We supply dive schools and club shops, whose customers want a plain dive wristwatch that also passes for everyday wear.
The shops need a backup timer that a diver can trust when the dive computer fails.

1. Volume is 1,500 watches a year. Factory cost is at most 200 euros each, with no more than 20,000 euros of tooling in all.
2. It shows hours, minutes, seconds and date, and the time can be read in the dark. It keeps time within 30 seconds a month and runs two years without attention.
3. A turning ring round the glass marks elapsed time to the minute. A knock may only make the dive seem longer, never shorter.
4. Wet, cold fingers turn the ring with 0.03 to 0.12 N m. At 0.12 N m it must not turn the wrong way.
5. The ring stays on when something pries upward at its edge with 30 N. A shop can still take it off with hand tools, rinse out sand and put it back.
6. Rated for 20 bar and tested at 25 bar, in sea water.
7. The time is set by hand without tools. Knocks and sleeves must not open the setting control.
8. At most 12 mm thick, 50 mm along the forearm with everything that sticks out, and 100 g with its strap.
9. It takes ordinary 20 mm straps on spring bars with a 1.8 mm barrel and 0.9 mm tips. The buckled loop holds 200 N, as in ISO 6425.
10. It still runs, with nothing loose inside, after a 1 m drop onto a wooden floor.

The designer's answer:

**What the numbers ask for**

- Water at 25 bar is 2.5 MPa on glass and back. On a 6 mm crown it is at most 2.5 × 28.3 mm² = 71 N.
- The 200 N loop puts 100 N in each strap half.
- Prying at the ring's edge tips it about its far side, so the nearest holder takes slightly more than the pry: 30 × 37.8/36.6 = 31 N.
- For the drop I assume a 3,000 g peak. About 10 g of movement, dial and cell then push with 300 N.
- I take 10 N as a firm pull on the crown.

**Timekeeping inside 12 mm**

Thirty seconds a month is one second a day. A mechanical movement drifts several, and costs more. I buy a three-hand quartz movement with date, 25.6 mm across and 3 mm high.

The stack is 2.5 mm of back, 1.2 behind the movement, 3 of movement, 0.4 of dial, 1.4 for the hands and 2 of glass: 10.5 mm.

The glass is sapphire, free over 25.8 mm. Its stress at 25 bar is 1.23 × 2.5 × (12.9/2)² = 128 MPa, against roughly 400 for sapphire. Plain glass kept to 40 MPa would need 3.6 mm and make the watch 12.1 mm thick.

**Main choices**

| Question | Chosen | Rejected, and why |
|---|---|---|
| Elapsed-time ring | One-way ratchet, 60 steps | Friction ring: a knock can turn it either way |
| Holding the ring | Four screwed brackets | Snap wire: it lets go to the same upward pry that a snag applies |
| Setting control | Screw-down crown | Push-in crown on O-rings: a snag pulls it open |
| Strap | Bought silicone, 20 mm | Steel bracelet: typically 60 g or more, which breaks the 100 g limit |
| Case | Machined from bar | Stamped blank: its dies take tooling money that 1,500 a year can't repay |

**A ring that only turns one way**

The bezel's 30 mm bore runs on a 29.94 mm collar. Its underside has 60 gaps, 0.35 deep, each with a steep face and a 45° ramp. Below lies a 0.3 mm spring with three tongues, keyed by the ends of its groove. Turned counterclockwise, the ramps press the tongues down. Turned clockwise, the steep faces meet their tips. At 0.12 N m each tip takes 0.12/(3 × 0.0157) = 2.5 N.

A nitrile ring in the bore, squeezed 9%, gives smooth drag and keeps sand from coming down between bezel and collar. Squeezed 17%, or 0.1 mm, it would press on the collar with about 27 N. Dry, at a friction of 0.4 and with 0.02 N m for the click spring, the bezel would then need 0.02 + 27 × 0.015 × 0.4 = 0.18 N m. At 0.055 mm the ring presses with 27 × (0.055/0.1)^1.5 = 11 N, and the bezel needs 0.02 + 11 × 0.015 × 0.4 = 0.09 N m.

Even so, the friction ring holds harder than the click spring centres, so the bezel can stay between two clicks. The instructions therefore have the diver turn the zero mark past the minute hand to the next click, from which a knock can't turn it back.

Each bracket reaches 0.6 mm over the bezel's flange at mid-width and hooks under the case, so the screw doesn't carry the lift. With 31 N at the tips, the 0.55 mm lip sees 78 MPa and the 0.45 mm hook 184, against 205 for annealed 316. The bezel has 0.1 mm of end play at nominal heights, and 0.15 as fitted, with the brackets held up against their hooks. Pressed right down, its grip then just meets the tops of the lips.

**A crown that locks without winding the stem**

The crown screws onto a tube pressed in the case and stops on the tube's end, 0.2 mm clear of the flank. Tightening therefore doesn't pull on the press fit, and water pressure goes through the tube's shoulder.

The thread releases after 0.875 mm, or 2.5 turns. A spring then pushes the crown out to 1.7 mm in all. On the way, after 1.15 mm, a hexagon on the stem's coupler enters its socket in the crown's pipe. While the thread is engaged the crown therefore turns free of the stem. A further 0.8 mm of pull sets the time.

One O-ring seals the shut crown on the tube's end. Another rides on the pipe while it is open. Both are squeezed 20%.

**Holding the works**

Two bought clamps press movement and dial forward against a ledge. A ring centres the movement and stops 0.2 mm short of the back, which catches the works in a drop. The back never touches them as it is screwed home. Its O-ring is squeezed 23%.

**Buckle**

The tongue spans 9.5 mm from pivot to rest. If the whole 100 N pressed squarely on it, the worst place would be 6 mm out: 221 N mm on a 3 × 1.7 section is 153 MPa. As the strap lies buckled, its hole presses on the tongue about 3.3 mm out, which puts 100 × 3.3/9.5 = 35 N on the buckle's rest. At 6 mm out it would be 63 N, and the buckle would yield. Its bar, only 1.6 mm thick under the tongue, must therefore be thickened before the pull test.

**Materials and processes**

| Piece | Material | Process, and what it asks |
|---|---|---|
| Case | 316 | Turned and milled; thread relief 1.1 wide |
| Back | 316 | Turned, key notches milled; thread and seal face in one chucking |
| Bezel | 316 | Turned, ratchet and grip milled; gaps wider than the cutter |
| Brackets, buckle | 316 | Milled; shapes open to the cutter |
| Bracket screws | 316 | Headed, slotted, thread rolled |
| Crown, tube, pipe | 316 | Turned; crown tapped and fluted, pipe socket broached |
| Coupler | 303 | Turned, hexagon milled, tapped in a jig |
| Click spring | Hard 301 strip | Laser-cut, bent at four thicknesses' radius |
| Crown spring | 301 wire | Coiled |
| Insert | Aluminium 5052 | Engraved, cut, anodised, ticks filled |
| Dial and feet | Brass | Dial engraved and cut, feet turned and soldered on before lacquering |
| Hands | Aluminium 5052 | Stamped with their collets; light for the motor |
| Casing ring | Acetal | Turned, notched |
| Tongue | 316 | Laser-cut from 3 mm plate, eye drilled, tumbled |

316 is for sea water. The click spring gets wet too, and its 301 resists pitting less; that it lasts there isn't shown, and needs a salt-water test or a better alloy. Movement, cell, sapphire and its gasket, O-rings, clamps and their screws, seconds-hand tube, luminous pip, spring bars, strap and keepers are bought. That saves both tooling and piece cost.

**Order of assembly**

1. Press in the crown tube with sealant; fit its seal, the crystal gasket and the crystal.
2. Put the cell in the movement and dial and hands on it, load it from behind, then add the casing ring.
3. Build coupler, spring, pipe, crown and its seal together, screw on the stem and latch it in the movement.
4. Slide in the clamps and screw them down. Fit seal and back.
5. Fit friction ring, insert and pip to the bezel, with the zero mark in line with a ratchet gap's steep face, so that it can stand at twelve. Lay in the click spring, add the greased bezel, then screw on the brackets with thread locker, each held up against its hook.
6. Fit tongue, buckle and strap.

**Check against the brief**

| Need | Verdict |
|---|---|
| 1. Cost and tooling | Not costed. Served by the bought movement and strap, and by machining from bar |
| 2. Rate, two years, dark reading | To be tested. The 40 mAh cell allows 40/17,500 h = 2.3 µA. Hands and pip are luminous; the dial marks need a luminous filling, which isn't in the model yet |
| 3. Minute steps, safe direction | 60 steps, counterclockwise only. Met from a seated click, which the instructions ask for; missed by less than a minute if the ring was left between clicks and is knocked back. That miss stays open: the friction ring must drag less, the click spring must centre harder than that drag, and the 0.4 mm flats between the ratchet gaps, on which no spring can centre, must go |
| 4. Turning torque | To be tested, dry as well as greased. Estimated 0.04 to 0.05 N m greased, and 0.07 to 0.09 once the friction ring runs dry |
| 4. No wrong turn at 0.12 N m | Met by calculation: 2.5 N per tongue, against about 13 N to buckle one |
| 5. 30 N pry, removable ring | Met by calculation: 184 MPa in the hook against 205, provided that it is milled no thinner than 0.43 mm; four slotted screws |
| 6. 25 bar | To be tested. Glass 128 MPa; back 1.24 × 2.5 × (17.5/2.5)² = 152 MPa at most as a plain disc, locally higher at the key notches |
| 7. Locked control | Met: 2.5 turns to open |
| 8. Size and mass | Met: 10.5 mm thick, 44.8 mm along the forearm over the crown, 85 g |
| 9. Strap fit | Met: 20.1 mm gap, 1.0 mm holes |
| 9. 200 N loop | To be tested, with a thicker bar in the buckle. Tongue 153 MPa; buckle as drawn about 180 with 35 N on its rest, but past yield with 63 |
| 10. Drop | Open: the clamps overbend, which must be mended before the test |

**Trade-offs and open points**

- The bezel runs steel on steel and depends on its grease. Shops must regrease it after rinsing.
- The hands grip their pipes by only 0.01 mm, so their collets must be held to bands of about 0.02.
- The hands are packed tightly to save thickness. Bare blades clear their neighbours by 0.2 to 0.29 mm, less once painted. At the centre, the minute hand's collet clears the hour pipe by 0.07 and the seconds hand's tube clears the minute pipe by 0.05.
- A hard drop on the back bends the clamps 0.3 mm, past their elastic range. Before the drop test the 0.2 mm gap behind the casing ring must shrink, or the clamps must be made springier. The test must show that they still grip.
- The lightly squeezed friction ring may let in more sand. Below about 0.04 mm of squeeze the bezel turns too easily, and above 0.07 too hard once dry, so groove, collar and cord must together keep within 0.015 mm of the nominal squeeze. Bought cord can vary by more than that: with one 0.03 mm too thick, the dry bezel would need 0.02 + 27 × (0.085/0.1)^1.5 × 0.015 × 0.4 = 0.15 N m. The friction rings must therefore be gauged and sorted, the shops' spares included.

design.py (build123d, millimetres) builds the pieces and their assembly, and ends with product, the parts list, where each made piece names the folder of its shop programs. Its other words: bodies: what moves as one, the first standing still; joins: how the copies of a body hold; joints: a tree, each at 0 in the pose drawn; holds_by: the pair that keeps a setting, or hand, or load; flexible: thin and springy; stops: copies that meet at the end of a range; followers: pushed along until they touch; springs: their two ends; order: each copy with the way it comes from, and how far; show: about six seconds of the product at work; comes_out: pulls right out; along: threaded on before the wire is fixed; bends: pressed aside as the other moves; in_place: wound, tied or threaded where it sits; yearly: how many are made in a year; spec: the ratings, loads, sizes and flows of such a product; tolerances: datums, sizes and fits that matter, by piece. Part 1 of 2:

FILE: design.py
"""Quartz dive watch, 40 mm, with a one-way bezel, a screw-down crown and a silicone strap.

Watch axes: z out of the dial from the case's top face, x to the crown, y to twelve o'clock.
"""
from functools import cache
from math import atan, cos, degrees, hypot, radians, sin, tan

from build123d import *


# Case
CASE_R, CASE_H, EDGE_R = 20, 5.2, 1.5
SLOPE_R, SLOPE = 18.5, 10  # from this radius the top falls toward lugs and guards
LUG_GAP, LUG_GAP_Y, LUG_X, LUG_Y, LUG_R = 20.1, 19.5, 13.3, 24.3, 1.6  # for standard 20 mm straps and spring bars
GUARD_X, GUARD_Y, GUARD_FLARE, BLEND_R = 22.4, 5.3, 0.9, 2.2
CROWN_GAP, SEAT_X, STEM_Z = 6.4, 20.2, -2.6
BAR_Y, BAR_Z, BAR_HOLE = 22, -3.1, 1  # lugs drilled through for 0.9 spring bar tips
COLLAR_D, COLLAR_H, GASKET_SEAT_D, LEDGE_Z, OPENING_D = 29.94, 1.75, 28.2, 0.7, 25.8
ROOM_D, BOSS_R, BOSS_Z, LEAD_IN = 28, 17.5, -6.3, 0.1  # the lead-in lets the crystal's gasket and the tube into their seats
BACK_THREAD, BACK_PITCH, RELIEF_D, RELIEF_Z, RELIEF_W = 31, 0.5, 31.1, -2.8, 1.1  # M31 x 0.5
RUN_OUT = 0.25
GLAND_BORE, GLAND_W, GLAND_H, BACK_CORD = 32, 1, 0.54, 0.7  # groove for a 32 x 0.7 O-ring, walled inside against the water's push
TRACK_R, TRACK_W, TRACK_DEPTH, TRACK_END = 16.35, 2.5, 0.7, 14  # the click spring's groove
TUBE_HOLE, TUBE_DRILL, TUBE_REAM_X, TUBE_DRILL_X, STEM_HOLE = 3.5, 3.4, 17, 16.4, 1.8
POCKET_R, POCKET_D, POCKET_W = 15.7, 6, 0.5  # two crescents in the room's wall take the casing clamps' tips
POCKET_LIP_R = 15.2  # each pocket's lip is cut back, which leaves its clamp free to spring

# Brackets and their screws
BRACKET_ANGLES = (35, 145, 215, 325)
BRACKET_W, BRACKET_R, BRACKET_EDGE, SLOT_W, SLOT_X = 5.5, 20.4, 0.7, 5.56, 18.8
LIP_X, LIP_Z, LIP_T, HOOK_X, HOOK_Z, HOOK_T = 18.1, 0.65, 0.55, 17.7, -5.25, 0.45
SCREW_D, SCREW_PITCH, SCREW_L, SCREW_Z, SCREW_X = 1.6, 0.35, 2.5, -2.5, 19.7
HEAD_D, HEAD_H, HEAD_SLOT, SLOT_SET = 2.6, 0.7, 0.4, 60
SCREW_CLEAR, HEAD_SEAT_D, TAP_DEPTH, TAP_DRILL_DEPTH = 1.7, 2.7, 2.15, 2.7

# Bezel, insert and click spring
BEZEL_R, BEZEL_Z, BEZEL_TOP, BEZEL_BORE = 19.3, 0.05, 2.5, 30
BORE_CHAMFER = 0.2  # it clears the radius at the foot of the case's collar
FLANGE_R, FLANGE_TOP, NECK_R, GRIP_Z, GRIP_TOP = 18.7, 0.6, 18, 1.3, 1.85
CLICKS, NOTCH_D, NOTCH_DEPTH, BEZEL_SET = 60, 1.5, 0.4, 6
RECESS_D, RECESS_Z, RECESS_RIM = 35, 1.85, 0.25
DRAG_D, DRAG_Z, DRAG_W, DRAG_CORD = 31.03, 0.8, 0.7, 0.6  # groove of the friction ring, which it squeezes lightly so that the bezel still turns when dry
GAP_W, GAP_DEPTH, GAP_R = 1, 0.35, 16.3  # ratchet gaps: a steep face, a floor and a 45 degree ramp
INSERT_D, INSERT_BORE, INSERT_T, TICK_DEPTH = 34.8, 28, 0.6, 0.15
TICK_R, MINUTE_TICK, FIVE_TICK = 14.55, (1.2, 0.3), (2.4, 0.55)  # length, width
PIP_D, PIP_HOLE, PIP_R, ZERO_TOP, ZERO_W = 1.5, 1.6, 15.95, 16.9, 4.6
CLICK_T, CLICK_IN, CLICK_OUT, CLICK_BEND_R = 0.3, 15.3, 17.55, 1.2  # it lies against its groove's outer wall and both ends
TONGUES, TONGUE_W, TONGUE_SLIT, TONGUE_L, TIP_L = (84, 204, 324), 0.8, 0.4, 8, 1.6
TONGUE_RISE, TIP_RISE = 3.5, 11  # degrees

# Crown, along the stem from its underside when shut
CROWN_D, CROWN_H, DOME_D, DOME_H, FLUTES, FLUTE_D, FLUTE_DEPTH = 6, 3.2, 5.6, 1.2, 24, 1, 0.14
CROWN_THREAD, CROWN_PITCH, CROWN_TURNS = 4.5, 0.35, 2.5  # M4.5 x 0.35
CROWN_TAP, CROWN_DEPTH, CROWN_CLEAR = 1.45, 2, 0.2  # its floor stops on the tube's end, so that it stays clear of the case
CROWN_GLAND_D, CROWN_GLAND_H, PIPE_SEAT_D, PIPE_SEAT_Z = 3.75, 0.4, 2.6, 3.8
TUBE_D, TUBE_IN, TUBE_NOSE_D, TUBE_BORE = 3.53, 3, 4.05, 2.73  # pressing closes the bore by up to 0.04
SEAL_D, SEAL_Z, SEAL_W, SEAL_RING = 3.43, 0.7, 0.7, (2.5, 0.5)  # tube and crown each take a 2.5 x 0.5 O-ring
PIPE_D, PIPE_L, PIPE_BORE, PIPE_CHAMFER, SOCKET_AF, SOCKET_L = 2.63, 7.5, 2, 0.1, 1.65, 1.1
COUPLER_D, COUPLER_L, HEX_AF, HEX_L, COLLET_D, COLLET_H = 1.55, 4.1, 1.6, 0.55, 1.9, 0.4
PIN_D, PIN_PLAY = 1.1, 0.1  # the shut crown stays just clear of the coupler's pin, but pushes a pulled stem home as it closes
STEM_D, STEM_PITCH, STEM_DEPTH, STEM_TAP, STEM_DRILL = 0.9, 0.225, 2, 2.4, (0.7, 2.8)  # the standard stem thread, S0.9 x 0.225
STEM_STEP = 0.4  # one step out sets the date, two set the time
COIL_D, COIL_WIRE, COIL_TURNS, COIL_L, COIL_FREE = 1.85, 0.3, 10, 4.3, 6.8

# Back and casing ring
BACK_R, BACK_RIM_Z, BACK_FLOOR, BACK_EDGE_Z, BACK_Z, BACK_FLAT_R = BOSS_R, -3.6, -5.3, -7.1, -7.8, 13.5
BACK_ROOM_D, BACK_RELIEF_D, KEY_NOTCHES, KEY_W, KEY_R, KEY_Z = 28.4, 30.2, 6, 2.5, 14.5, -6.9
RING_D, RING_BORE, RING_SEAT_D, RING_TOP, RING_Z = 27.9, 25.7, 26.3, -1.2, -5.1  # the back turns clear of the ring
RING_SLOT_W, RING_SLOT_Z = 1.5, -2

# 11 1/2 ligne quartz movement of the Ronda 515 class, with a 371 cell and two casing clamps
MOVEMENT_D, MOVEMENT_H, MOVEMENT_FLANGE_D, MOVEMENT_FLANGE_H, STEM_HEIGHT = 25.6, 3, 26.2, 0.6, 1.5
CELL_D, CELL_H, CELL_X, DATE_RING, STEM_IN = 9.5, 2.1, -7, (23.2, 16, 0.2), 7
FOOT_D, FOOT_L, FOOT_R, FOOT_ANGLE = 0.8, 1.5, 12.1, 60
CLAMP_ANGLES, CLAMP_R, CLAMP_TIP_R, CLAMP_W, CLAMP_T, CLAMP_Z = (90, 270), 11, 15.5, 2, 0.2, -2.35
CLAMP_BEND, CLAMP_SLIDE, CLAMP_PLAY = 0.1, 0.8, 0.1  # the pockets bend the tips forward, which presses the dial to its ledge
CLAMP_THREAD, CLAMP_PITCH, CLAMP_TAP, CLAMP_SCREW_L, CLAMP_HEAD = 1, 0.25, 1, 0.9, (1.6, 0.4)

# Crystal, dial and hands
CRYSTAL_D, CRYSTAL_T, CRYSTAL_BEVEL, CRYSTAL_LEAD = 27.5, 2, 0.35, 0.15  # a stock flat watch glass
GASKET_WALL, GASKET_H = 0.4, 0.85  # a stock I-ring, squeezed to 0.35 between glass and case
DIAL_D, DIAL_T, DIAL_HOLE, MARK_R, MARK_DEPTH, DOT_D, BAR_MARK = 27.8, 0.4, 1.6, 10.2, 0.1, 1.6, (2.6, 1.2)
TRACK_MARK_R, TRACK_MARK, WINDOW_R, WINDOW = 12.3, (0.7, 0.3), 9.9, (3.2, 2.4)
HAND_T, HAND_Z, PIPE_FOOT, SECONDS_SET = 0.12, (-0.5, -0.09, 0.31), 1.5, 90
HOUR_HAND = dict(hub=2.8, length=7.8, width=1.3, spot=(4.6, 2.9))
MINUTE_HAND = dict(hub=2.3, length=11.8, width=1.2)
SECONDS_HAND = dict(hub=1.6, length=12.2, width=0.25, tail=(5.5, 0.8), spot=(9, 1.6))
HOUR_PIPE, MINUTE_PIPE, SECOND_PIN = 1.2, 0.7, 0.2  # the movement's standard hand sizes
SECOND_PIPE, SECOND_PIPE_L = 0.5, 0.35  # the bought tube between that pin and the seconds hand
HAND_GRIP, HOUR_COLLET, MINUTE_COLLET, SECONDS_COLLET = 0.01, 0.3, 0.22, 0.15  # each hub has a collet drawn down from it, tight on its pipe

STRAP_W, STRAP_TAPER, TAPER_END, STRAP_IN, STRAP_OUT, STRAP_CROWN = 19.9, 0.015, -34, 0.6, 2.2, 0.7
BEAD_W, BEAD_OUT, BEAD_NOTCH, EYE_HOLE = 1.2, 2.1, 0.22, 1.7
WEAVE, GROOVE_L, GROOVE_W, GROOVE_DEPTH, GROOVE_STEP = 1.05, 1.3, 0.26, 0.13, 0.48
VENT_D, VENT_FIRST, VENT_PITCH, VENT_X = 1.6, 11, 8.7, 4.4
LEAD, LEAD_ANGLE, FRONT_R, FRONT_ANGLE, WRIST_R, WRIST_ANGLE, END_L = 10, 30, 16, 96, 30, 39, 22
LAYER, TAIL_L, TAIL_HELD, TAIL_LIFT, TIP_W, TIP_TAPER, TIP_R = 2.85, 39, 25.5, 1.3, 11.8, 18, 0.5
KINK_R, KINK_ANGLE, REAR_R = 5, 47, 15
ADJUST, ADJUST_PITCH, ADJUST_AT, ADJUST_HOLES = (3.6, 3.2), 6, 5.5, range(-3, 5)
KEEPER_W, KEEPER_H, KEEPER_L, KEEPER_R, KEEPER_WALL, KEEPER_RIB, KEEPER_RIBS = 23.4, 9, 5, 2.8, 1.8, 1.3, 19
KEEPERS_AT = (58, 67)  # along the short half
BUCKLE_GAP, BUCKLE_ARM, BUCKLE_T, BUCKLE_OPEN, BUCKLE_BAR = 19, 1.6, 2.6, 9.5, 2.5
BUCKLE_TAIL, BUCKLE_R, BUCKLE_CHAMFER = 1.6, 1, 0.3
PRONG_L, PRONG_W, PRONG_ROOT, PRONG_TIP, PRONG_REST = 11.8, 3, 2.4, 1.3, 0.3  # for 100 N in the strap, half of ISO 6425's pull on the loop
PRONG_EYE, PRONG_HOLE, PRONG_SLOT = 3.8, 1.9, 3.3
BAR_D, BAR_TIP_D, BAR_TIP_L = 1.8, 0.9, 1.2  # spring bars
LEAN = 10

UP = (Align.CENTER, Align.CENTER, Align.MIN)
DOWN = (Align.CENTER, Align.CENTER, Align.MAX)
OUTWARD = (Align.MIN, Align.CENTER)
CLICK = 360 / CLICKS
MOVEMENT_Z = STEM_Z + STEM_HEIGHT
DIAL_Z = MOVEMENT_Z + DIAL_T
THREAD_END_Z = RELIEF_Z - RELIEF_W
POCKET_Z = CLAMP_Z - CLAMP_T + CLAMP_BEND
TUBE_THREAD_L, TUBE_OUT = CROWN_CLEAR + CROWN_TURNS * CROWN_PITCH, CROWN_CLEAR + CROWN_DEPTH
PIN_L, COUPLER_Z = COIL_L - PIN_PLAY, PIPE_SEAT_Z - COIL_L
STEM_L = SEAT_X + CROWN_CLEAR + COUPLER_Z - COUPLER_L + STEM_DEPTH - STEM_IN
CROWN_POP = PIPE_L - SOCKET_L - COIL_L - COLLET_H


def polar(r, angle):
    return r * cos(radians(angle)), r * sin(radians(angle))


def arc(r, start, end):
    return Edge.make_circle(r, start_angle=start, end_angle=end)


def radial(angle, r, z):
    """A plane on the flank, looking outward, with x along the watch's axis."""
    return Plane((*polar(r, angle), z), (0, 0, 1), (*polar(1, angle), 0))


def section(*points):
    """Half the section of a round piece, from (radius, z) corners."""
    with BuildSketch(Plane.XZ) as half:
        Polygon(*points, align=None)
    return half.sketch


def ring(outer, bore, height):
    with BuildPart() as part:
        Cylinder(outer / 2, height, align=UP)
        Cylinder(bore / 2, height, align=UP, mode=Mode.SUBTRACT)
    return part.part


def case_outline():
    with BuildSketch() as plan:
        Circle(CASE_R)
        RectangleRounded(2 * LUG_X, 2 * LUG_Y, LUG_R)
        Polygon((BOSS_R, -GUARD_Y - GUARD_FLARE), (GUARD_X, -GUARD_Y), (GUARD_X, GUARD_Y), (BOSS_R, GUARD_Y + GUARD_FLARE), align=None)
        fillet(plan.vertices().filter_by(lambda v: abs(v.X - GUARD_X) < 0.01 or abs(hypot(v.X, v.Y) - CASE_R) < 0.01 and abs(v.Y) > 1), BLEND_R)
    return plan.sketch


def make_case():
    far = 30
    with BuildPart() as case:
        extrude(case_outline(), -CASE_H)
        revolve(section((SLOPE_R, 0), (far, 0), (far, (SLOPE_R - far) * tan(radians(SLOPE)))), mode=Mode.SUBTRACT)
        fillet(case.faces().filter_by(GeomType.CONE)[0].outer_wire().edges().filter_by(lambda e: e.center().Z < -0.05) + case.faces().sort_by(Axis.Z)[0].edges(), EDGE_R)
        Cylinder(COLLAR_D / 2, COLLAR_H, align=UP)
        Cylinder(BOSS_R, -BOSS_Z, align=DOWN)
        revolve(section((0, COLLAR_H), (GASKET_SEAT_D / 2 + LEAD_IN, COLLAR_H), (GASKET_SEAT_D / 2, COLLAR_H - 2 * LEAD_IN), (GASKET_SEAT_D / 2, LEDGE_Z),
                        (OPENING_D / 2, LEDGE_Z), (OPENING_D / 2, DIAL_Z), (ROOM_D / 2, DIAL_Z), (ROOM_D / 2, RELIEF_Z), (RELIEF_D / 2, RELIEF_Z),
                        (RELIEF_D / 2, THREAD_END_Z), (BACK_THREAD / 2, THREAD_END_Z), (BACK_THREAD / 2, BOSS_Z), (0, BOSS_Z)), mode=Mode.SUBTRACT)
        with Locations(*[(*polar(POCKET_R - POCKET_D / 2, a), POCKET_Z) for a in CLAMP_ANGLES]):
            Cylinder(POCKET_D / 2, POCKET_W, align=UP, mode=Mode.SUBTRACT)
        with Locations(*[(*polar(POCKET_LIP_R - POCKET_D / 2, a), POCKET_Z) for a in CLAMP_ANGLES]):
            Cylinder(POCKET_D / 2, POCKET_W, align=DOWN, mode=Mode.SUBTRACT)
        with BuildSketch(Plane.XY.offset(BOSS_Z)):
            Circle(GLAND_BORE / 2 + GLAND_W)
            Circle(GLAND_BORE / 2, mode=Mode.SUBTRACT)
        extrude(amount=GLAND_H, mode=Mode.SUBTRACT)
        with BuildSketch():
            SlotArc(arc(TRACK_R, TRACK_END, 360 - TRACK_END), TRACK_W)
        extrude(amount=-TRACK_DEPTH, mode=Mode.SUBTRACT)
        with BuildSketch():  # gaps for strap, crown and brackets
            with PolarLocations(LUG_GAP_Y, 2, 90):
                Rectangle(10, LUG_GAP, align=OUTWARD)
            with Locations((SEAT_X, 0)):
                Rectangle(10, CROWN_GAP, align=OUTWARD)
            with Locations(*[Location(polar(SLOT_X, a), a) for a in BRACKET_ANGLES]):
                Rectangle(3, SLOT_W, align=OUTWARD)
        extrude(amount=-CASE_H, mode=Mode.SUBTRACT)
        with Locations(*[radial(a, SLOT_X, SCREW_Z) for a in BRACKET_ANGLES]):
            Cylinder(SCREW_D / 2, TAP_DEPTH, align=DOWN, mode=Mode.SUBTRACT)
            Cylinder((SCREW_D - SCREW_PITCH) / 2, TAP_DRILL_DEPTH, align=DOWN, mode=Mode.SUBTRACT)
        with Locations(radial(0, SEAT_X, STEM_Z)):
            CounterSinkHole(TUBE_HOLE / 2, TUBE_HOLE / 2 + LEAD_IN, SEAT_X - TUBE_REAM_X, 90)
            Cylinder(TUBE_DRILL / 2, SEAT_X - TUBE_DRILL_X, align=DOWN, mode=Mode.SUBTRACT)
            Cylinder(STEM_HOLE / 2, SEAT_X - OPENING_D / 2, align=DOWN, mode=Mode.SUBTRACT)
        with Locations((0, BAR_Y, BAR_Z), (0, -BAR_Y, BAR_Z)):
            Cylinder(BAR_HOLE / 2, 2 * far, rotation=(0, 90, 0), mode=Mode.SUBTRACT)
    return case.part


def make_bracket():
    """In the case's coordinates, as if it sat at three o'clock."""
    top, bottom = LIP_Z + LIP_T, HOOK_Z - HOOK_T
    with BuildPart() as bracket:
        with BuildSketch(Plane.XZ) as side:
            Polygon((0, bottom), (BRACKET_R, bottom), (BRACKET_R, top), (0, top), align=None)
            fillet(side.vertices().group_by(Axis.X)[-1], BRACKET_EDGE)
        revolve()
        with BuildSketch(Plane.XZ):
            Polygon((HOOK_X, bottom), (BRACKET_R + 1, bottom), (BRACKET_R + 1, top), (LIP_X, top), (LIP_X, LIP_Z),
                    (SLOT_X, LIP_Z), (SLOT_X, HOOK_Z), (HOOK_X, HOOK_Z), align=None)
        extrude(amount=BRACKET_W / 2, both=True, mode=Mode.INTERSECT)
        with Locations(radial(0, BRACKET_R, SCREW_Z)):
            CounterBoreHole(SCREW_CLEAR / 2, HEAD_SEAT_D / 2, BRACKET_R - SCREW_X, 3)
    return bracket.part


def slotted_screw(d, length, head_d, head_h):
    with BuildPart() as screw:
        Cylinder(head_d / 2, head_h, align=UP)
        fillet(screw.edges().sort_by(Axis.Z)[-1], 0.15)
        Cylinder(d / 2, length, align=DOWN)
        with Locations((0, 0, head_h)):
            Box(head_d + 1, HEAD_SLOT * d / SCREW_D, head_h / 2, align=DOWN, mode=Mode.SUBTRACT)
    return screw.part


def make_bracket_screw():
    return slotted_screw(SCREW_D, SCREW_L, HEAD_D, HEAD_H)


def make_bezel():
    bore, drag = BEZEL_BORE / 2, DRAG_D / 2
    with BuildPart() as gap:  # its steep face lies along x
        with BuildSketch(Plane.XY.offset(BEZEL_Z)):
            SlotCenterToCenter(2, GAP_W)
        extrude(amount=GAP_DEPTH)
        with BuildSketch(Plane.XY.offset(BEZEL_Z)):
            with Locations((0, 0.04 - GAP_W / 2)):
                SlotCenterToCenter(2, 2 * GAP_DEPTH + 0.06)
        extrude(amount=GAP_DEPTH, taper=45)
    with BuildPart() as bezel:
        revolve(section((bore, BEZEL_Z + BORE_CHAMFER), (bore + BORE_CHAMFER, BEZEL_Z), (FLANGE_R, BEZEL_Z), (FLANGE_R, FLANGE_TOP), (NECK_R, FLANGE_TOP), (NECK_R, GRIP_Z),
                        (BEZEL_R, GRIP_Z), (BEZEL_R, GRIP_TOP), (RECESS_D / 2 + RECESS_RIM, BEZEL_TOP), (RECESS_D / 2, BEZEL_TOP),
                        (RECESS_D / 2, RECESS_Z), (bore, RECESS_Z), (bore, DRAG_Z + DRAG_W), (drag, DRAG_Z + DRAG_W), (drag, DRAG_Z), (bore, DRAG_Z)))
        with PolarLocations(BEZEL_R - NOTCH_DEPTH + NOTCH_D / 2, CLICKS):
            Cylinder(NOTCH_D / 2, BEZEL_TOP, align=UP, mode=Mode.SUBTRACT)
        with PolarLocations(GAP_R - 1, CLICKS):
            add(Pos(Y=-GAP_W / 2) * gap.part, mode=Mode.SUBTRACT)
    return bezel.part


def insert_marks():
    with BuildSketch() as marks:
        for minute in range(1, CLICKS):
            with PolarLocations(TICK_R, 1, 90 - minute * CLICK):
                Rectangle(*(MINUTE_TICK if minute % 5 else FIVE_TICK), align=OUTWARD)
        Polygon((0, TICK_R - 0.2), (ZERO_W / 2, ZERO_TOP), (-ZERO_W / 2, ZERO_TOP), align=None)
    return marks.sketch


def make_insert():
    marks = Pos(Z=INSERT_T) * insert_marks()
    with BuildPart() as insert:
        add(ring(INSERT_D, INSERT_BORE, INSERT_T))
        extrude(marks, TICK_DEPTH, (0, 0, -1), mode=Mode.SUBTRACT)
        with Locations((0, PIP_R)):
            Hole(PIP_HOLE / 2)
    return insert.part


def click_blank():
    """An open ring that fills the case's groove, with the tongues slit free along its inner edge."""
    slit_r, span = CLICK_IN + TONGUE_W + TONGUE_SLIT / 2, degrees(TONGUE_L / CLICK_IN) + 4
    with BuildSketch() as blank:
        SlotArc(arc((CLICK_IN + CLICK_OUT) / 2, TRACK_END - 0.2, 360.2 - TRACK_END), CLICK_OUT - CLICK_IN)
        for tip in TONGUES:
            SlotArc(arc(slit_r, tip - span, tip + 0.5), TONGUE_SLIT, mode=Mode.SUBTRACT)
            with Locations(Rot(Z=tip) * Pos(slit_r, -0.05)):
                Rectangle(2, TONGUE_SLIT + 0.2, align=(Align.MAX, Align.MIN), mode=Mode.SUBTRACT)
    return blank.sketch

def make_click_spring():
    knee = (TONGUE_L - TIP_L) * tan(radians(TONGUE_RISE))
    tip = knee + TIP_L * tan(radians(TONGUE_RISE + TIP_RISE))
    blank, root = click_blank(), -TONGUE_L - 0.2
    with BuildPart() as room:  # over one tongue
        with Locations((0, root)):
            Box(CLICK_OUT, -root, 2, align=Align.MIN)
        Cylinder(CLICK_IN + TONGUE_W + TONGUE_SLIT / 2, 2, align=UP, mode=Mode.INTERSECT)
    with BuildPart() as tongue:  # bent up at its root, and again at its tip
        with BuildSketch(Plane.YZ):
            with BuildLine():
                FilletPolyline((root, 0), (-TONGUE_L, 0), (-TIP_L, knee), (0, tip), radius=CLICK_BEND_R + CLICK_T)
                offset(amount=CLICK_T, side=Side.LEFT)
            make_face()
        extrude(amount=CLICK_OUT)
        extrude(Rot(Z=-TONGUES[0]) * blank, 2, mode=Mode.INTERSECT)
        add(room.part, mode=Mode.INTERSECT)
    with BuildPart() as spring:
        extrude(blank, CLICK_T)
        with Locations(*[Rot(Z=tip) for tip in TONGUES]):
            add(room.part, mode=Mode.SUBTRACT)
            add(tongue.part)
    return spring.part


def make_crown():
    r, core = CROWN_D / 2, (CROWN_THREAD - CROWN_PITCH) / 2
    with BuildPart() as crown:
        with BuildSketch(Plane.XZ):
            with BuildLine():
                Polyline((0, CROWN_H + DOME_H), (0, 0), (r, 0), (r, CROWN_H), (DOME_D / 2, CROWN_H))
                TangentArc((0, CROWN_H + DOME_H), (DOME_D / 2, CROWN_H), tangent=(1, 0))
            make_face()
        revolve()
        for radius, depth in ((CROWN_THREAD / 2, CROWN_TAP), (core, CROWN_DEPTH), (CROWN_GLAND_D / 2, CROWN_DEPTH + CROWN_GLAND_H), (PIPE_SEAT_D / 2, PIPE_SEAT_Z)):
            Cylinder(radius, depth, align=UP, mode=Mode.SUBTRACT)
        with PolarLocations(r - FLUTE_DEPTH + FLUTE_D / 2, FLUTES):
            Cylinder(FLUTE_D / 2, CROWN_H, align=UP, mode=Mode.SUBTRACT)
    return crown.part


def make_tube():
    bore, shank, seal = TUBE_BORE / 2, TUBE_D / 2, SEAL_D / 2
    with BuildPart() as tube:
        revolve(section((bore, -TUBE_IN), (shank - 0.1, -TUBE_IN), (shank, 0.3 - TUBE_IN), (shank, 0), (CROWN_THREAD / 2, 0),
                        (CROWN_THREAD / 2, TUBE_THREAD_L), (TUBE_NOSE_D / 2, TUBE_THREAD_L), (TUBE_NOSE_D / 2, TUBE_OUT), (bore, TUBE_OUT),
                        (bore, SEAL_Z + SEAL_W), (seal, SEAL_Z + SEAL_W), (seal, SEAL_Z), (bore, SEAL_Z)))
    return tube.part


def make_pipe():
    with BuildPart() as pipe:
        Cylinder(PIPE_D / 2, PIPE_L, align=UP)
        chamfer(pipe.edges().filter_by(GeomType.CIRCLE), PIPE_CHAMFER)
        with Locations((0, 0, PIPE_L)):
            Hole(PIPE_BORE / 2, PIPE_L - SOCKET_L)
        with BuildSketch():
            RegularPolygon(SOCKET_AF / 2, 6, major_radius=False)
        extrude(amount=SOCKET_L, mode=Mode.SUBTRACT)
    return pipe.part


def make_coupler():
    """z = 0 is the face that the spring bears on."""
    head, shank, neck = COLLET_D / 2, COUPLER_D / 2, -COLLET_H - HEX_L
    with BuildPart() as coupler:
        revolve(section((0, PIN_L), (PIN_D / 2, PIN_L), (PIN_D / 2, 0), (head, 0), (head, neck + head - shank), (shank, neck), (shank, -COUPLER_L), (0, -COUPLER_L)))
        with Locations((0, 0, -COUPLER_L)):
            for d, depth in ((STEM_D, STEM_TAP), STEM_DRILL):
                Cylinder(d / 2, depth, align=UP, mode=Mode.SUBTRACT)
        with BuildSketch(Plane.XY.offset(-COLLET_H)):
            Circle(COLLET_D)
            RegularPolygon(HEX_AF / 2, 6, major_radius=False, mode=Mode.SUBTRACT)
        extrude(amount=-HEX_L, mode=Mode.SUBTRACT)
    return coupler.part


def make_crown_spring():
    return ring(COIL_D, COIL_D - 2 * COIL_WIRE, COIL_L)


def make_back():
    thread, relief, room = BACK_THREAD / 2, BACK_RELIEF_D / 2, BACK_ROOM_D / 2
    with BuildPart() as back:
        revolve(section((0, BACK_Z), (BACK_FLAT_R, BACK_Z), (BACK_R, BACK_EDGE_Z), (BACK_R, BOSS_Z), (relief, BOSS_Z), (relief, BOSS_Z + RELIEF_W),
                        (thread, BOSS_Z + RELIEF_W), (thread, BACK_RIM_Z), (room, BACK_RIM_Z), (room, BACK_FLOOR), (0, BACK_FLOOR)))
        with BuildSketch(Plane.XY.offset(KEY_Z)):  # notches for the case key
            with PolarLocations(KEY_R + 2, KEY_NOTCHES):
                SlotCenterToCenter(4, KEY_W)
        extrude(amount=BACK_Z - KEY_Z, mode=Mode.SUBTRACT)
    return back.part


def make_casing_ring():
    shoulder = MOVEMENT_Z - MOVEMENT_FLANGE_H
    with BuildPart() as casing:
        revolve(section((RING_BORE / 2, RING_Z), (RING_D / 2, RING_Z), (RING_D / 2, RING_TOP), (RING_SEAT_D / 2, RING_TOP),
                        (RING_SEAT_D / 2, shoulder), (RING_BORE / 2, shoulder)))
        with BuildSketch(Plane.XY.offset(RING_Z)):  # notches for the stem, and for the clamps, which key the ring and hold it in
            Rectangle(RING_D, RING_SLOT_W, align=OUTWARD)
        extrude(amount=RING_SLOT_Z - RING_Z, mode=Mode.SUBTRACT)
        with BuildSketch(Plane.XY.offset(RING_Z)):
            for angle in CLAMP_ANGLES:
                Rectangle(RING_D, CLAMP_W + CLAMP_PLAY, rotation=angle, align=OUTWARD)
        extrude(amount=CLAMP_Z + CLAMP_BEND - RING_Z, mode=Mode.SUBTRACT)
    return casing.part


def dial_marks():
    with BuildSketch() as marks:
        with Locations(*[polar(MARK_R, 30 * hour) for hour in range(12) if hour % 3]):
            Circle(DOT_D / 2)
        with PolarLocations(MARK_R, 3, 90, 270):
            Rectangle(*BAR_MARK)
        with PolarLocations(TRACK_MARK_R, 60):
            Rectangle(*TRACK_MARK)
    return marks.sketch


def dial_blank():
    with BuildSketch() as blank:
        Circle(DIAL_D / 2)
        Circle(DIAL_HOLE / 2, mode=Mode.SUBTRACT)
        with Locations((WINDOW_R, 0)):
            RectangleRounded(*WINDOW, 0.25, mode=Mode.SUBTRACT)
    return blank.sketch


def make_dial():
    blank, marks = dial_blank(), Pos(Z=DIAL_T) * dial_marks()
    with BuildPart() as dial:
        extrude(blank, DIAL_T)
        extrude(marks, -MARK_DEPTH, mode=Mode.SUBTRACT)
    return dial.part


def make_dial_foot():
    with BuildPart() as foot:
        Cylinder(FOOT_D / 2, FOOT_L, align=UP)
    return foot.part


def hand_blank(hub, length, width, tail=None, spot=None):
    """A pointed blade along y on a round hub; tail is a counterpoise: how long and how wide; spot is a luminous disc: how far out and how wide."""
    with BuildSketch() as blank:
        Polygon((-width / 2, 0), (width / 2, 0), (width / 2, length - 1), (0.08, length), (-0.08, length), (-width / 2, length - 1), align=None)
        Circle(hub / 2)
        if tail:
            Rectangle(*tail, rotation=-90, align=OUTWARD)
        if spot:
            with Locations((0, spot[0])):
                Circle(spot[1] / 2)
    return blank.sketch


def hand(pipe, collet, sizes):
    blank, bore = hand_blank(**sizes), pipe - HAND_GRIP
    with BuildPart() as part:
        extrude(blank, HAND_T)
        Cylinder((bore + HAND_T) / 2, collet, align=DOWN)
        Hole(bore / 2)
    return part.part


def make_hour_hand():
    return hand(HOUR_PIPE, HOUR_COLLET, HOUR_HAND)


def make_minute_hand():
    return hand(MINUTE_PIPE, MINUTE_COLLET, MINUTE_HAND)


def make_seconds_hand():
    return hand(SECOND_PIPE, SECONDS_COLLET, SECONDS_HAND)


# The strap is drawn edge-on: x toward twelve o'clock, y out of the dial, z across its width.
def short_course():
    """The line through both spring bars, from the lugs to the buckle."""
    with BuildLine() as course:
        leg = PolarLine((BAR_Y, BAR_Z), LEAD, -LEAD_ANGLE)
        leg = JernArc(leg @ 1, leg % 1, FRONT_R, -FRONT_ANGLE)
        leg = JernArc(leg @ 1, leg % 1, WRIST_R, -WRIST_ANGLE)
        PolarLine(leg @ 1, END_L, direction=leg % 1)
    return course.wire()


def long_course():
    """From the tail's tip, over the short half, through the buckle and round to the other lugs."""
    short, lugs = short_course(), Vector(-BAR_Y, BAR_Z)
    buckle = station(short, short.length).offset(LAYER)
    with BuildLine() as course:
        leg = FilletPolyline(*[buckle.from_local_coords(p) for p in ((-TAIL_L, 0, TAIL_LIFT), (-TAIL_HELD, 0, 0), (0, 0, 0))], radius=WRIST_R)
        leg = JernArc(leg @ 1, leg % 1, KINK_R, -KINK_ANGLE)
        corner = Axis(leg @ 1, leg % 1).intersect(Axis(lugs, polar(1, 180 + LEAD_ANGLE)))
        FilletPolyline(leg @ 1, corner, lugs, radius=REAR_R)
    return course.wire()


def station(course, s):
    """The plane s along the course: x runs on, z looks away from the wrist."""
    way = course % (s / course.length)
    return Plane(course @ (s / course.length), way, way.rotate(Axis.Z, 90))


def vents(rows):
    """Three staggered rows: (from the lugs, across)."""
    return [(VENT_FIRST + k * VENT_PITCH / 2, x) for k in range(rows) for x in ((-VENT_X, VENT_X) if k % 2 else (0,))]


def half_width(y):
    return STRAP_W / 2 + STRAP_TAPER * max(y, TAPER_END)


def strap_width(course, tail, inset):
    """The room between the strap's edges, which close toward the buckle and again toward the tail's tip."""
    half = STRAP_W / 2 - inset
    with BuildPart() as room:
        with BuildSketch(Plane.YZ):
            edge = [(y, half_width(y) - inset) for y in (10, TAPER_END, -60)]
            Polygon(*edge, *[(y, -z) for y, z in edge[::-1]], align=None)
        extrude(amount=60, both=True)
        if tail:
            with BuildSketch(station(course, 0)):
                slope = (STRAP_W - TIP_W) / 2 / TIP_TAPER
                Polygon((-1, TIP_W / 2 - inset - slope), (TIP_TAPER + 3, half + 3 * slope), (-1, half + 3 * slope), align=None)
                mirror(about=Plane.XZ)
            extrude(amount=3, both=True, mode=Mode.SUBTRACT)
    return room.part


def plain_strap(course, holes, tail):
    """A crowned band with an eye at each spring bar, ribbed beads along its edges, and holes: (along, across, length, width)."""
    eyes = [station(course, s) for s in (0, course.length)[tail:]]
    edge, wide = STRAP_OUT - STRAP_CROWN, STRAP_W / 2 + 0.1
    with BuildSketch(Plane.YZ) as crowned:
        with BuildLine():
            Polyline((-wide, edge), (-wide, -STRAP_IN), (wide, -STRAP_IN), (wide, edge))
            ThreePointArc((wide, edge), (0, STRAP_OUT), (-wide, edge))
        make_face()
    barrel = revolve(split(crowned.sketch, Plane.XY), Axis.Y)
    field, outline = strap_width(course, tail, BEAD_W), strap_width(course, tail, 0)
    with BuildPart() as beads:
        with BuildSketch():
            make_face(course.offset_2d(BEAD_OUT, side=Side.LEFT).edges())
            with Locations(*[eye.origin for eye in eyes]):
                Circle(BEAD_OUT)
            with Locations(*[station(course, 2 * WEAVE * k).offset(BEAD_OUT + 0.8 - BEAD_NOTCH).origin for k in range(1, int(course.length / WEAVE / 2))]):
                Circle(0.8, mode=Mode.SUBTRACT)
        extrude(amount=wide, both=True)
        add(field, mode=Mode.SUBTRACT)
    with BuildPart() as band:
        sweep(station(course, 0).location * crowned.sketch, course)
        with Locations(*eyes):
            add(barrel)
        add(beads.part)
        add(outline, mode=Mode.INTERSECT)
        if tail:
            fillet(band.faces().sort_by_distance(course @ 0)[0].edges(), TIP_R)
        with Locations(*[eye.origin for eye in eyes]):
            Cylinder(EYE_HOLE / 2, 2 * wide, mode=Mode.SUBTRACT)
        for s, across, length, width in holes:
            with BuildSketch(station(course, s).offset(0.4)):
                with Locations((0, across)):
                    Circle(width / 2) if length == width else RectangleRounded(length, width, 0.5)
        extrude(amount=STRAP_OUT + 0.6, both=True, mode=Mode.SUBTRACT)
    return band.part


@cache
def groove(length):
    with BuildPart() as vee:
        with BuildSketch(Plane.YZ):
            Polygon((0, -GROOVE_DEPTH), (0.75 * GROOVE_W, GROOVE_DEPTH / 2), (-0.75 * GROOVE_W, GROOVE_DEPTH / 2), align=None)
        extrude(amount=length / 2, both=True)
    return vee.part


def laid(course, s):
    """A place along the strap, which past its ends turns about the eye."""
    on = min(max(s, 0), course.length)
    return station(course, on).location * Rot(Y=degrees((s - on) / STRAP_OUT))


def weave(course, holes, tail):
    """The basket weave's grooves: three to a tile, each row of tiles square to the last; they stop at the beads, and run on round the eyes."""
    bow, slant, grooves = STRAP_CROWN / (STRAP_W / 2 + 0.1) ** 2, sin(radians(45)), []
    for row in range(1 if tail else -1, int(course.length / WEAVE) + 2):
        s, lay = row * WEAVE, 45 if row % 2 else -45
        half = half_width(laid(course, s).position.Y)
        if tail:
            half = min(half, (TIP_W + (STRAP_W - TIP_W) * (s - WEAVE) / TIP_TAPER) / 2)
        for step in (-GROOVE_STEP, 0, GROOVE_STEP):
            shift, aside = polar(step, lay + 90)
            place = laid(course, s + shift)
            for across in (column * WEAVE + aside for column in range(row % 2 - 8, 9, 2)):
                length = round(min(GROOVE_L, GROOVE_L / 2 + (half - BEAD_W - 0.2 - abs(across)) / slant), 1)
                inward = (GROOVE_L - length) / 2 * (-1 if across * lay > 0 else 1)
                if length > 0.3 and all(max(abs(s + shift - a) / l, abs(across - b) / w) > 0.45 for a, b, l, w in holes):
                    spot = place * Pos(0, across, STRAP_OUT - bow * across ** 2) * Rot(X=-degrees(atan(2 * bow * across)))
                    grooves.append(groove(length).moved(spot * Rot(Z=lay) * Pos(X=inward)))
    return grooves


def short_holes():
    end = short_course().length
    return [(s, x, VENT_D, VENT_D) for s, x in vents(7)] + [(end + 1.1, 0, 8, PRONG_SLOT)]


def long_holes():
    end = long_course().length
    adjust = [(TAIL_L + ADJUST_AT + k * ADJUST_PITCH, 0, *ADJUST) for k in ADJUST_HOLES]
    return adjust + [(end - s, x, VENT_D, VENT_D) for s, x in vents(18) if x or end - s > adjust[-1][0] + ADJUST_PITCH]


def strap(course, holes, tail):
    band, grooves = plain_strap(course, holes, tail), weave(course, holes, tail)
    with BuildPart() as woven:
        add(band)
        add(grooves, mode=Mode.SUBTRACT, clean=False)
    return woven.part


def make_short_strap():
    return strap(short_course(), short_holes(), tail=False)


def make_long_strap():
    return strap(long_course(), long_holes(), tail=True)


def make_keeper():
    """The strap runs through along z; the ribs look toward +y, and run on round the corners."""
    with BuildLine() as crest:
        x, y = KEEPER_W / 2 - 0.3, KEEPER_H / 2 - 0.3
        FilletPolyline((-x, 0), (-x, y), (x, y), (x, 0), radius=KEEPER_R - 0.3)
    line = crest.wire()
    with BuildPart() as keeper:
        with BuildSketch():
            RectangleRounded(KEEPER_W, KEEPER_H, KEEPER_R)
            with Locations(*[line @ (0.5 + (k - KEEPER_RIBS // 2) * KEEPER_RIB / line.length) for k in range(KEEPER_RIBS)]):
                Circle(0.6)
            RectangleRounded(KEEPER_W - 2 * KEEPER_WALL, KEEPER_H - 2 * KEEPER_WALL, KEEPER_R - KEEPER_WALL, mode=Mode.SUBTRACT)
        extrude(amount=KEEPER_L / 2, both=True)
    return keeper.part


def buckle_outline():
    """The pivot runs along y."""
    with BuildSketch() as plan:
        with Locations((-BUCKLE_TAIL, 0)):
            Rectangle(BUCKLE_TAIL + BUCKLE_OPEN + BUCKLE_BAR, BUCKLE_GAP + 2 * BUCKLE_ARM, align=OUTWARD)
            Rectangle(BUCKLE_TAIL + BUCKLE_OPEN, BUCKLE_GAP, align=OUTWARD, mode=Mode.SUBTRACT)
        for column, radius in ((2, BUCKLE_R + BUCKLE_ARM), (1, BUCKLE_R), (0, 0.6)):
            fillet(plan.vertices().filter_by(lambda v: abs(v.X - (-BUCKLE_TAIL, BUCKLE_OPEN, BUCKLE_OPEN + BUCKLE_BAR)[column]) < 0.01), radius)
    return plan.sketch


def make_buckle():
    outline = buckle_outline()
    with BuildPart() as buckle:
        extrude(outline, BUCKLE_T / 2, both=True)
        chamfer(buckle.edges().filter_by(Plane.XY), BUCKLE_CHAMFER)
        with Locations((BUCKLE_OPEN, 0, PRONG_REST)):  # the tongue's rest
            Box(2 * BUCKLE_BAR + 2, PRONG_SLOT, BUCKLE_T, align=UP, mode=Mode.SUBTRACT)
        Cylinder(BAR_HOLE / 2, 2 * BUCKLE_GAP, rotation=(90, 0, 0), mode=Mode.SUBTRACT)
    return buckle.part


def tongue_outline():
    """Seen from the side: an eye, and a blade that tapers to a round nose."""
    top, nose = PRONG_EYE / 2 - 0.1, PRONG_REST + PRONG_TIP
    with BuildSketch() as side:
        Polygon((0, top - PRONG_ROOT), (BUCKLE_OPEN - 0.5, PRONG_REST), (PRONG_L, PRONG_REST), (PRONG_L, nose), (0, top), align=None)
        fillet(side.vertices().group_by(Axis.X)[-1], PRONG_TIP / 2 - 0.05)
        Circle(PRONG_EYE / 2)
    return side.sketch


def make_tongue():
    outline = tongue_outline()
    with BuildPart() as tongue:
        extrude(outline, PRONG_W / 2, both=True)
        Hole(PRONG_HOLE / 2)
    return tongue.part


# Bought parts
def make_movement():
    with BuildPart() as movement:
        Cylinder(MOVEMENT_D / 2, MOVEMENT_H, align=DOWN)
        Cylinder(MOVEMENT_FLANGE_D / 2, MOVEMENT_FLANGE_H, align=DOWN)
        Hole(HOUR_PIPE / 2 + 0.02, PIPE_FOOT)
        add(Pos(Z=-DATE_RING[2]) * ring(*DATE_RING), mode=Mode.SUBTRACT)
        with PolarLocations(FOOT_R, 2, FOOT_ANGLE):
            Hole(FOOT_D / 2 + 0.02, FOOT_L + 0.2)
        with Locations((CELL_X, 0, -MOVEMENT_H)):
            Cylinder(CELL_D / 2, CELL_H, align=UP, mode=Mode.SUBTRACT)
        with Locations(radial(0, STEM_IN, STEM_Z - MOVEMENT_Z)):
            Cylinder(STEM_D / 2 + 0.02, MOVEMENT_D, align=UP, mode=Mode.SUBTRACT)
        with Locations(*[Rot(Z=a) * Pos(CLAMP_R, 0, CLAMP_Z - MOVEMENT_Z) for a in CLAMP_ANGLES]):  # the clamps' seats
            Box(CLAMP_W + 3 * CLAMP_SLIDE, CLAMP_W + CLAMP_PLAY, MOVEMENT_H, align=DOWN, mode=Mode.SUBTRACT)
            Cylinder(CLAMP_THREAD / 2, CLAMP_TAP, align=UP, mode=Mode.SUBTRACT)
    return movement.part


def make_clamp():
    """Its hole is at the origin, and its tip toward +x."""
    with BuildPart() as clamp:
        with BuildSketch():
            Rectangle(CLAMP_TIP_R - CLAMP_R, CLAMP_W, align=OUTWARD)
            Circle(CLAMP_W / 2)
            Circle((CLAMP_THREAD + CLAMP_PLAY) / 2, mode=Mode.SUBTRACT)
        extrude(amount=CLAMP_T)
    return clamp.part


def make_hand_pipe(level):
    """The movement's hour wheel (0), cannon pinion (1) or seconds pinion (2), from its foot to the top of its hand."""
    sizes, height = (HOUR_PIPE, MINUTE_PIPE, SECOND_PIN), HAND_Z[level] + HAND_T - MOVEMENT_Z + PIPE_FOOT
    with BuildPart() as pipe:
        Cylinder(sizes[level] / 2, height, align=UP)
        if level < 2:
            Hole(sizes[level + 1] / 2 + 0.02)
    return pipe.part


def make_crystal():
    with BuildPart() as crystal:
        Cylinder(CRYSTAL_D / 2, CRYSTAL_T, align=UP)
        chamfer(crystal.edges().sort_by(Axis.Z)[-1], CRYSTAL_BEVEL)
        chamfer(crystal.edges().sort_by(Axis.Z)[0], CRYSTAL_LEAD)
    return crystal.part


def make_spring_bar(gap):
    with BuildPart() as bar:
        Cylinder(BAR_D / 2, gap - 0.1)
        Cylinder(BAR_TIP_D / 2, gap + 2 * BAR_TIP_L)
    return bar.part


def o_ring(bore, cord):
    return Torus((bore + cord) / 2, cord / 2)

WATCH = Pos(Z=(CASE_R - EDGE_R) * cos(radians(LEAN)) + (CASE_H - EDGE_R) * sin(radians(LEAN)) + EDGE_R) * Rot(Y=-LEAN) * Plane((0, 0, 0), (0, 0, 1), (1, 0, 0)).location

BEZEL = WATCH * Rot(Z=BEZEL_SET)
TUBE = WATCH * radial(0, SEAT_X, STEM_Z).location
CROWN = TUBE * Pos(Z=CROWN_CLEAR)
CLAMPS = [WATCH * Rot(Z=a) * Pos(CLAMP_R, 0, CLAMP_Z) * Rot(X=180) for a in CLAMP_ANGLES]
STRAP = WATCH * Plane.YZ.location
BUCKLE = STRAP * station(short_course(), short_course().length).location

if __name__ == "__main__":
    short = short_course()
    bracket, screw, foot, keeper, lug_bar = make_bracket(), make_bracket_screw(), make_dial_foot(), make_keeper(), make_spring_bar(LUG_GAP)
    clamp, clamp_screw = make_clamp(), slotted_screw(CLAMP_THREAD, CLAMP_SCREW_L, *CLAMP_HEAD)
    pipe_foot, gasket_d = WATCH * Pos(Z=MOVEMENT_Z - PIPE_FOOT), (CRYSTAL_D + GASKET_SEAT_D) / 2
    assembly = Compound(children=[
        WATCH * make_case(),  # Case-1
        *[WATCH * Rot(Z=a) * bracket for a in BRACKET_ANGLES],  # Bracket
        *[WATCH * radial(a, SCREW_X, SCREW_Z).location * Rot(Z=SLOT_SET) * screw for a in BRACKET_ANGLES],  # Bracket screw
        WATCH * Pos(Z=-TRACK_DEPTH) * make_click_spring(),  # Click spring-1
        BEZEL * make_bezel(),  # Bezel-1
        BEZEL * Pos(Z=DRAG_Z + DRAG_W / 2) * o_ring(29.9, DRAG_CORD),  # Friction ring-1
        BEZEL * Pos(Z=BEZEL_TOP - INSERT_T - 0.03) * make_insert(),  # Insert-1
        BEZEL * Pos(0, PIP_R, RECESS_Z) * Cylinder(PIP_D / 2, BEZEL_TOP - RECESS_Z, align=UP),  # Pip-1
        WATCH * Pos(Z=LEDGE_Z) * ring(gasket_d + GASKET_WALL, gasket_d - GASKET_WALL, GASKET_H),  # Crystal gasket-1
        WATCH * Pos(Z=LEDGE_Z) * make_crystal(),  # Crystal-1
        WATCH * Pos(Z=MOVEMENT_Z) * make_dial(),  # Dial-1
        *[WATCH * Pos(*polar(FOOT_R, FOOT_ANGLE + a), MOVEMENT_Z - FOOT_L) * foot for a in (0, 180)],  # Dial foot
        WATCH * Pos(Z=HAND_Z[0]) * make_hour_hand(),  # Hour hand-1
        WATCH * Pos(Z=HAND_Z[1]) * make_minute_hand(),  # Minute hand-1
        WATCH * Pos(Z=HAND_Z[2]) * Rot(Z=SECONDS_SET) * make_seconds_hand(),  # Seconds hand-1
        WATCH * Pos(Z=HAND_Z[2] + HAND_T - SECOND_PIPE_L) * ring(SECOND_PIPE, SECOND_PIN - 0.004, SECOND_PIPE_L),  # Seconds tube-1
        WATCH * Pos(Z=MOVEMENT_Z) * make_movement(),  # Movement-1
        WATCH * Pos(Z=MOVEMENT_Z - DATE_RING[2]) * ring(*DATE_RING),  # Date ring-1
        pipe_foot * make_hand_pipe(0),  # Hour wheel-1
        pipe_foot * make_hand_pipe(1),  # Cannon pinion-1
        pipe_foot * make_hand_pipe(2),  # Seconds pinion-1
        TUBE * Pos(Z=STEM_IN - SEAT_X) * Cylinder(STEM_D / 2, STEM_L, align=UP),  # Stem-1
        WATCH * Pos(CELL_X, 0, MOVEMENT_Z - MOVEMENT_H) * Cylinder(CELL_D / 2, CELL_H, align=UP),  # Cell-1
        WATCH * make_casing_ring(),  # Casing ring-1
        *[place * clamp for place in CLAMPS],  # Casing clamp
        *[place * Pos(Z=CLAMP_T) * clamp_screw for place in CLAMPS],  # Clamp screw
        WATCH * Pos(Z=BOSS_Z + GLAND_H / 2) * o_ring(GLAND_BORE, BACK_CORD),  # Back seal-1
        WATCH * make_back(),  # Back-1
        TUBE * make_tube(),  # Crown tube-1
        TUBE * Pos(Z=SEAL_Z + SEAL_W / 2) * o_ring(*SEAL_RING),  # Tube seal-1
        CROWN * make_crown(),  # Crown-1
        CROWN * Pos(Z=PIPE_SEAT_Z - PIPE_L) * make_pipe(),  # Crown pipe-1
        CROWN * Pos(Z=CROWN_DEPTH + CROWN_GLAND_H / 2) * o_ring(*SEAL_RING),  # Crown seal-1
        CROWN * Pos(Z=COUPLER_Z) * make_coupler(),  # Coupler-1
        CROWN * Pos(Z=COUPLER_Z) * make_crown_spring(),  # Crown spring-1
        *[STRAP * Pos(y, BAR_Z) * lug_bar for y in (BAR_Y, -BAR_Y)],  # Spring bar
        STRAP * make_short_strap(),  # Short strap-1
        STRAP * make_long_strap(),  # Long strap-1
        *[STRAP * station(short, s).offset((LAYER + STRAP_OUT - STRAP_IN) / 2).location * Rot(90, 90, 0) * keeper for s in KEEPERS_AT],  # Keeper
        BUCKLE * make_buckle(),  # Buckle-1
        BUCKLE * Rot(X=90) * make_tongue(),  # Tongue-1
        BUCKLE * Rot(X=90) * make_spring_bar(BUCKLE_GAP),  # Buckle bar-1
    ])


def at(frame, *point):
    return list((frame * Pos(*point)).position)


def way(frame, *direction):
    return list((frame * Pos(*direction)).position - frame.position)


def made(name, material, finish, **more):
    return {name: {"folder": name.lower().replace(" ", "_"), "material": material, "finish": finish, **more}}


def thread(male, d, pitch, start, end):
    return {"male": male, "d": d, "pitch": pitch, "from": list(start), "to": list(end)}


STEEL, SATIN, POLISHED, LUMINOUS = "stainless steel 316", "stainless steel", "polished stainless steel", "#e6dfc0 paint"
CALIBRE = "quartz watch movement, Ronda 515 class, 11 1/2 lignes, stem height 1.5, three hands and date, 1.55 V"
BAND = "20 mm Tropic-pattern silicone watch strap"
FRONT, REAR, OUT = way(WATCH, 0, 0, 1), way(WATCH, 0, 0, -1), way(CROWN, 0, 0, 1)
CENTRE, ON_STEM = at(WATCH, 0, 0, 0), at(CROWN, 0, 0, 0)
# The crown leaves its thread after CROWN_TURNS; its spring-out and the pull to set the time are counted as further turns
POPPED, PULLED = (360 * travel / CROWN_PITCH for travel in (CROWN_POP, CROWN_POP + 2 * STEM_STEP))
product = {
    "name": "Dive watch",
    "yearly": 1500,
    "pieces": {
        **made("Case", STEEL, SATIN, threads=[thread(False, BACK_THREAD, BACK_PITCH, (0, 0, BOSS_Z), (0, 0, THREAD_END_Z))] + [
            thread(False, SCREW_D, SCREW_PITCH, (*polar(SLOT_X, a), SCREW_Z), (*polar(SLOT_X - TAP_DEPTH, a), SCREW_Z)) for a in BRACKET_ANGLES]),
        **made("Bracket", STEEL, SATIN),
        **made("Bracket screw", STEEL, POLISHED, threads=[thread(True, SCREW_D, SCREW_PITCH, (0, 0, -SCREW_PITCH), (0, 0, -SCREW_L))]),
        **made("Click spring", "stainless spring steel 301", SATIN, flexible=True),
        **made("Bezel", STEEL, POLISHED),
        **made("Insert", "aluminium 5052-H32", "#1d1e21 anodised"),
        **made("Dial", "brass C260", "black paint"),
        **made("Dial foot", "brass C260", "brass"),
        **made("Hour hand", "aluminium 5052-H32", LUMINOUS),
        **made("Minute hand", "aluminium 5052-H32", LUMINOUS),
        **made("Seconds hand", "aluminium 5052-H32", LUMINOUS),
        **made("Casing ring", "acetal (POM)", "white plastic"),
        **made("Back", STEEL, SATIN, threads=[thread(True, BACK_THREAD, BACK_PITCH, (0, 0, BOSS_Z + RELIEF_W), (0, 0, BACK_RIM_Z))]),
        **made("Crown tube", STEEL, SATIN, threads=[thread(True, CROWN_THREAD, CROWN_PITCH, (0, 0, 0), (0, 0, TUBE_THREAD_L))]),
        **made("Crown", STEEL, POLISHED, threads=[thread(False, CROWN_THREAD, CROWN_PITCH, (0, 0, 0), (0, 0, CROWN_TAP))]),
        **made("Crown pipe", STEEL, SATIN),
        **made("Coupler", "stainless steel 303", SATIN, threads=[thread(False, STEM_D, STEM_PITCH, (0, 0, -COUPLER_L), (0, 0, STEM_TAP - COUPLER_L))]),
        **made("Crown spring", "stainless spring steel 301", SATIN),
        **made("Buckle", STEEL, POLISHED),
        **made("Tongue", STEEL, POLISHED),
        "Movement": {"bought": CALIBRE, "material": "brass", "finish": "brass", "grams": 7, "threads": [
            thread(False, CLAMP_THREAD, CLAMP_PITCH, *[(*polar(CLAMP_R, a), CLAMP_Z - MOVEMENT_Z + z) for z in (0, CLAMP_TAP)]) for a in CLAMP_ANGLES]},
        "Date ring": {"bought": CALIBRE, "material": "brass", "finish": "white paint"},
        **{part: {"bought": CALIBRE, "material": "steel", "finish": SATIN} for part in ("Hour wheel", "Cannon pinion", "Seconds pinion")},
        "Stem": {"bought": CALIBRE, "material": "steel", "finish": SATIN, "threads": [thread(True, STEM_D, STEM_PITCH, (0, 0, STEM_L - 2 * STEM_DEPTH), (0, 0, STEM_L))]},
        "Casing clamp": {"bought": "watch casing clamp 5.5 x 2 x 0.2", "material": "spring steel", "finish": SATIN, "flexible": True},
        "Clamp screw": {"bought": "casing clamp screw S1 x 0.9", "material": "steel", "finish": SATIN,
                        "threads": [thread(True, CLAMP_THREAD, CLAMP_PITCH, (0, 0, 0), (0, 0, -CLAMP_SCREW_L))]},
        "Seconds tube": {"bought": "seconds hand tube for a 0.2 pin, 0.5 x 0.35", "material": "brass", "finish": "brass"},
        "Cell": {"bought": "silver oxide cell 371 (SR920SW), 1.55 V 40 mAh", "material": "steel", "finish": "nickel", "grams": 0.6},
        "Crystal": {"bought": "flat sapphire watch glass 27.5 x 2", "material": "glass", "finish": "clear", "grams": 4.7},
        "Crystal gasket": {"bought": "nylon I-ring for a 27.5 watch glass, 0.4 x 0.85", "material": "PA6", "finish": "grey plastic"},
        "Pip": {"bought": "luminous bezel pip 1.5", "material": "acrylic", "finish": "#c9a56b plastic"},
        "Friction ring": {"bought": "ORING 29.9x0.6", "material": "rubber NBR"},
        "Back seal": {"bought": "ORING 32x0.7", "material": "rubber NBR"},
        "Tube seal": {"bought": "ORING 2.5x0.5", "material": "rubber NBR"},
        "Crown seal": {"bought": "ORING 2.5x0.5", "material": "rubber NBR"},
        **{name: {"bought": f"{BAND}, {part}", "material": "silicone", "finish": "black rubber"}
           for name, part in (("Short strap", "buckle half"), ("Long strap", "tail half"), ("Keeper", "keeper"))},
        "Spring bar": {"bought": "spring bar 1.8 x 20, tips sprung", "material": STEEL, "finish": SATIN, "grams": 0.25},
        "Buckle bar": {"bought": "spring bar 1.8 x 19, tips sprung", "material": STEEL, "finish": SATIN, "grams": 0.25},
    },
    "bodies": {
        "case": ["Case-1"],
        "bezel": ["Bezel-1", "Friction ring-1", "Insert-1", "Pip-1"],
        "hour": ["Hour wheel-1", "Hour hand-1"],
        "minute": ["Cannon pinion-1", "Minute hand-1"],
        "second": ["Seconds pinion-1", "Seconds tube-1", "Seconds hand-1"],
        "stem": ["Stem-1", "Coupler-1"],
        "crown": ["Crown-1", "Crown pipe-1", "Crown seal-1"],
    },
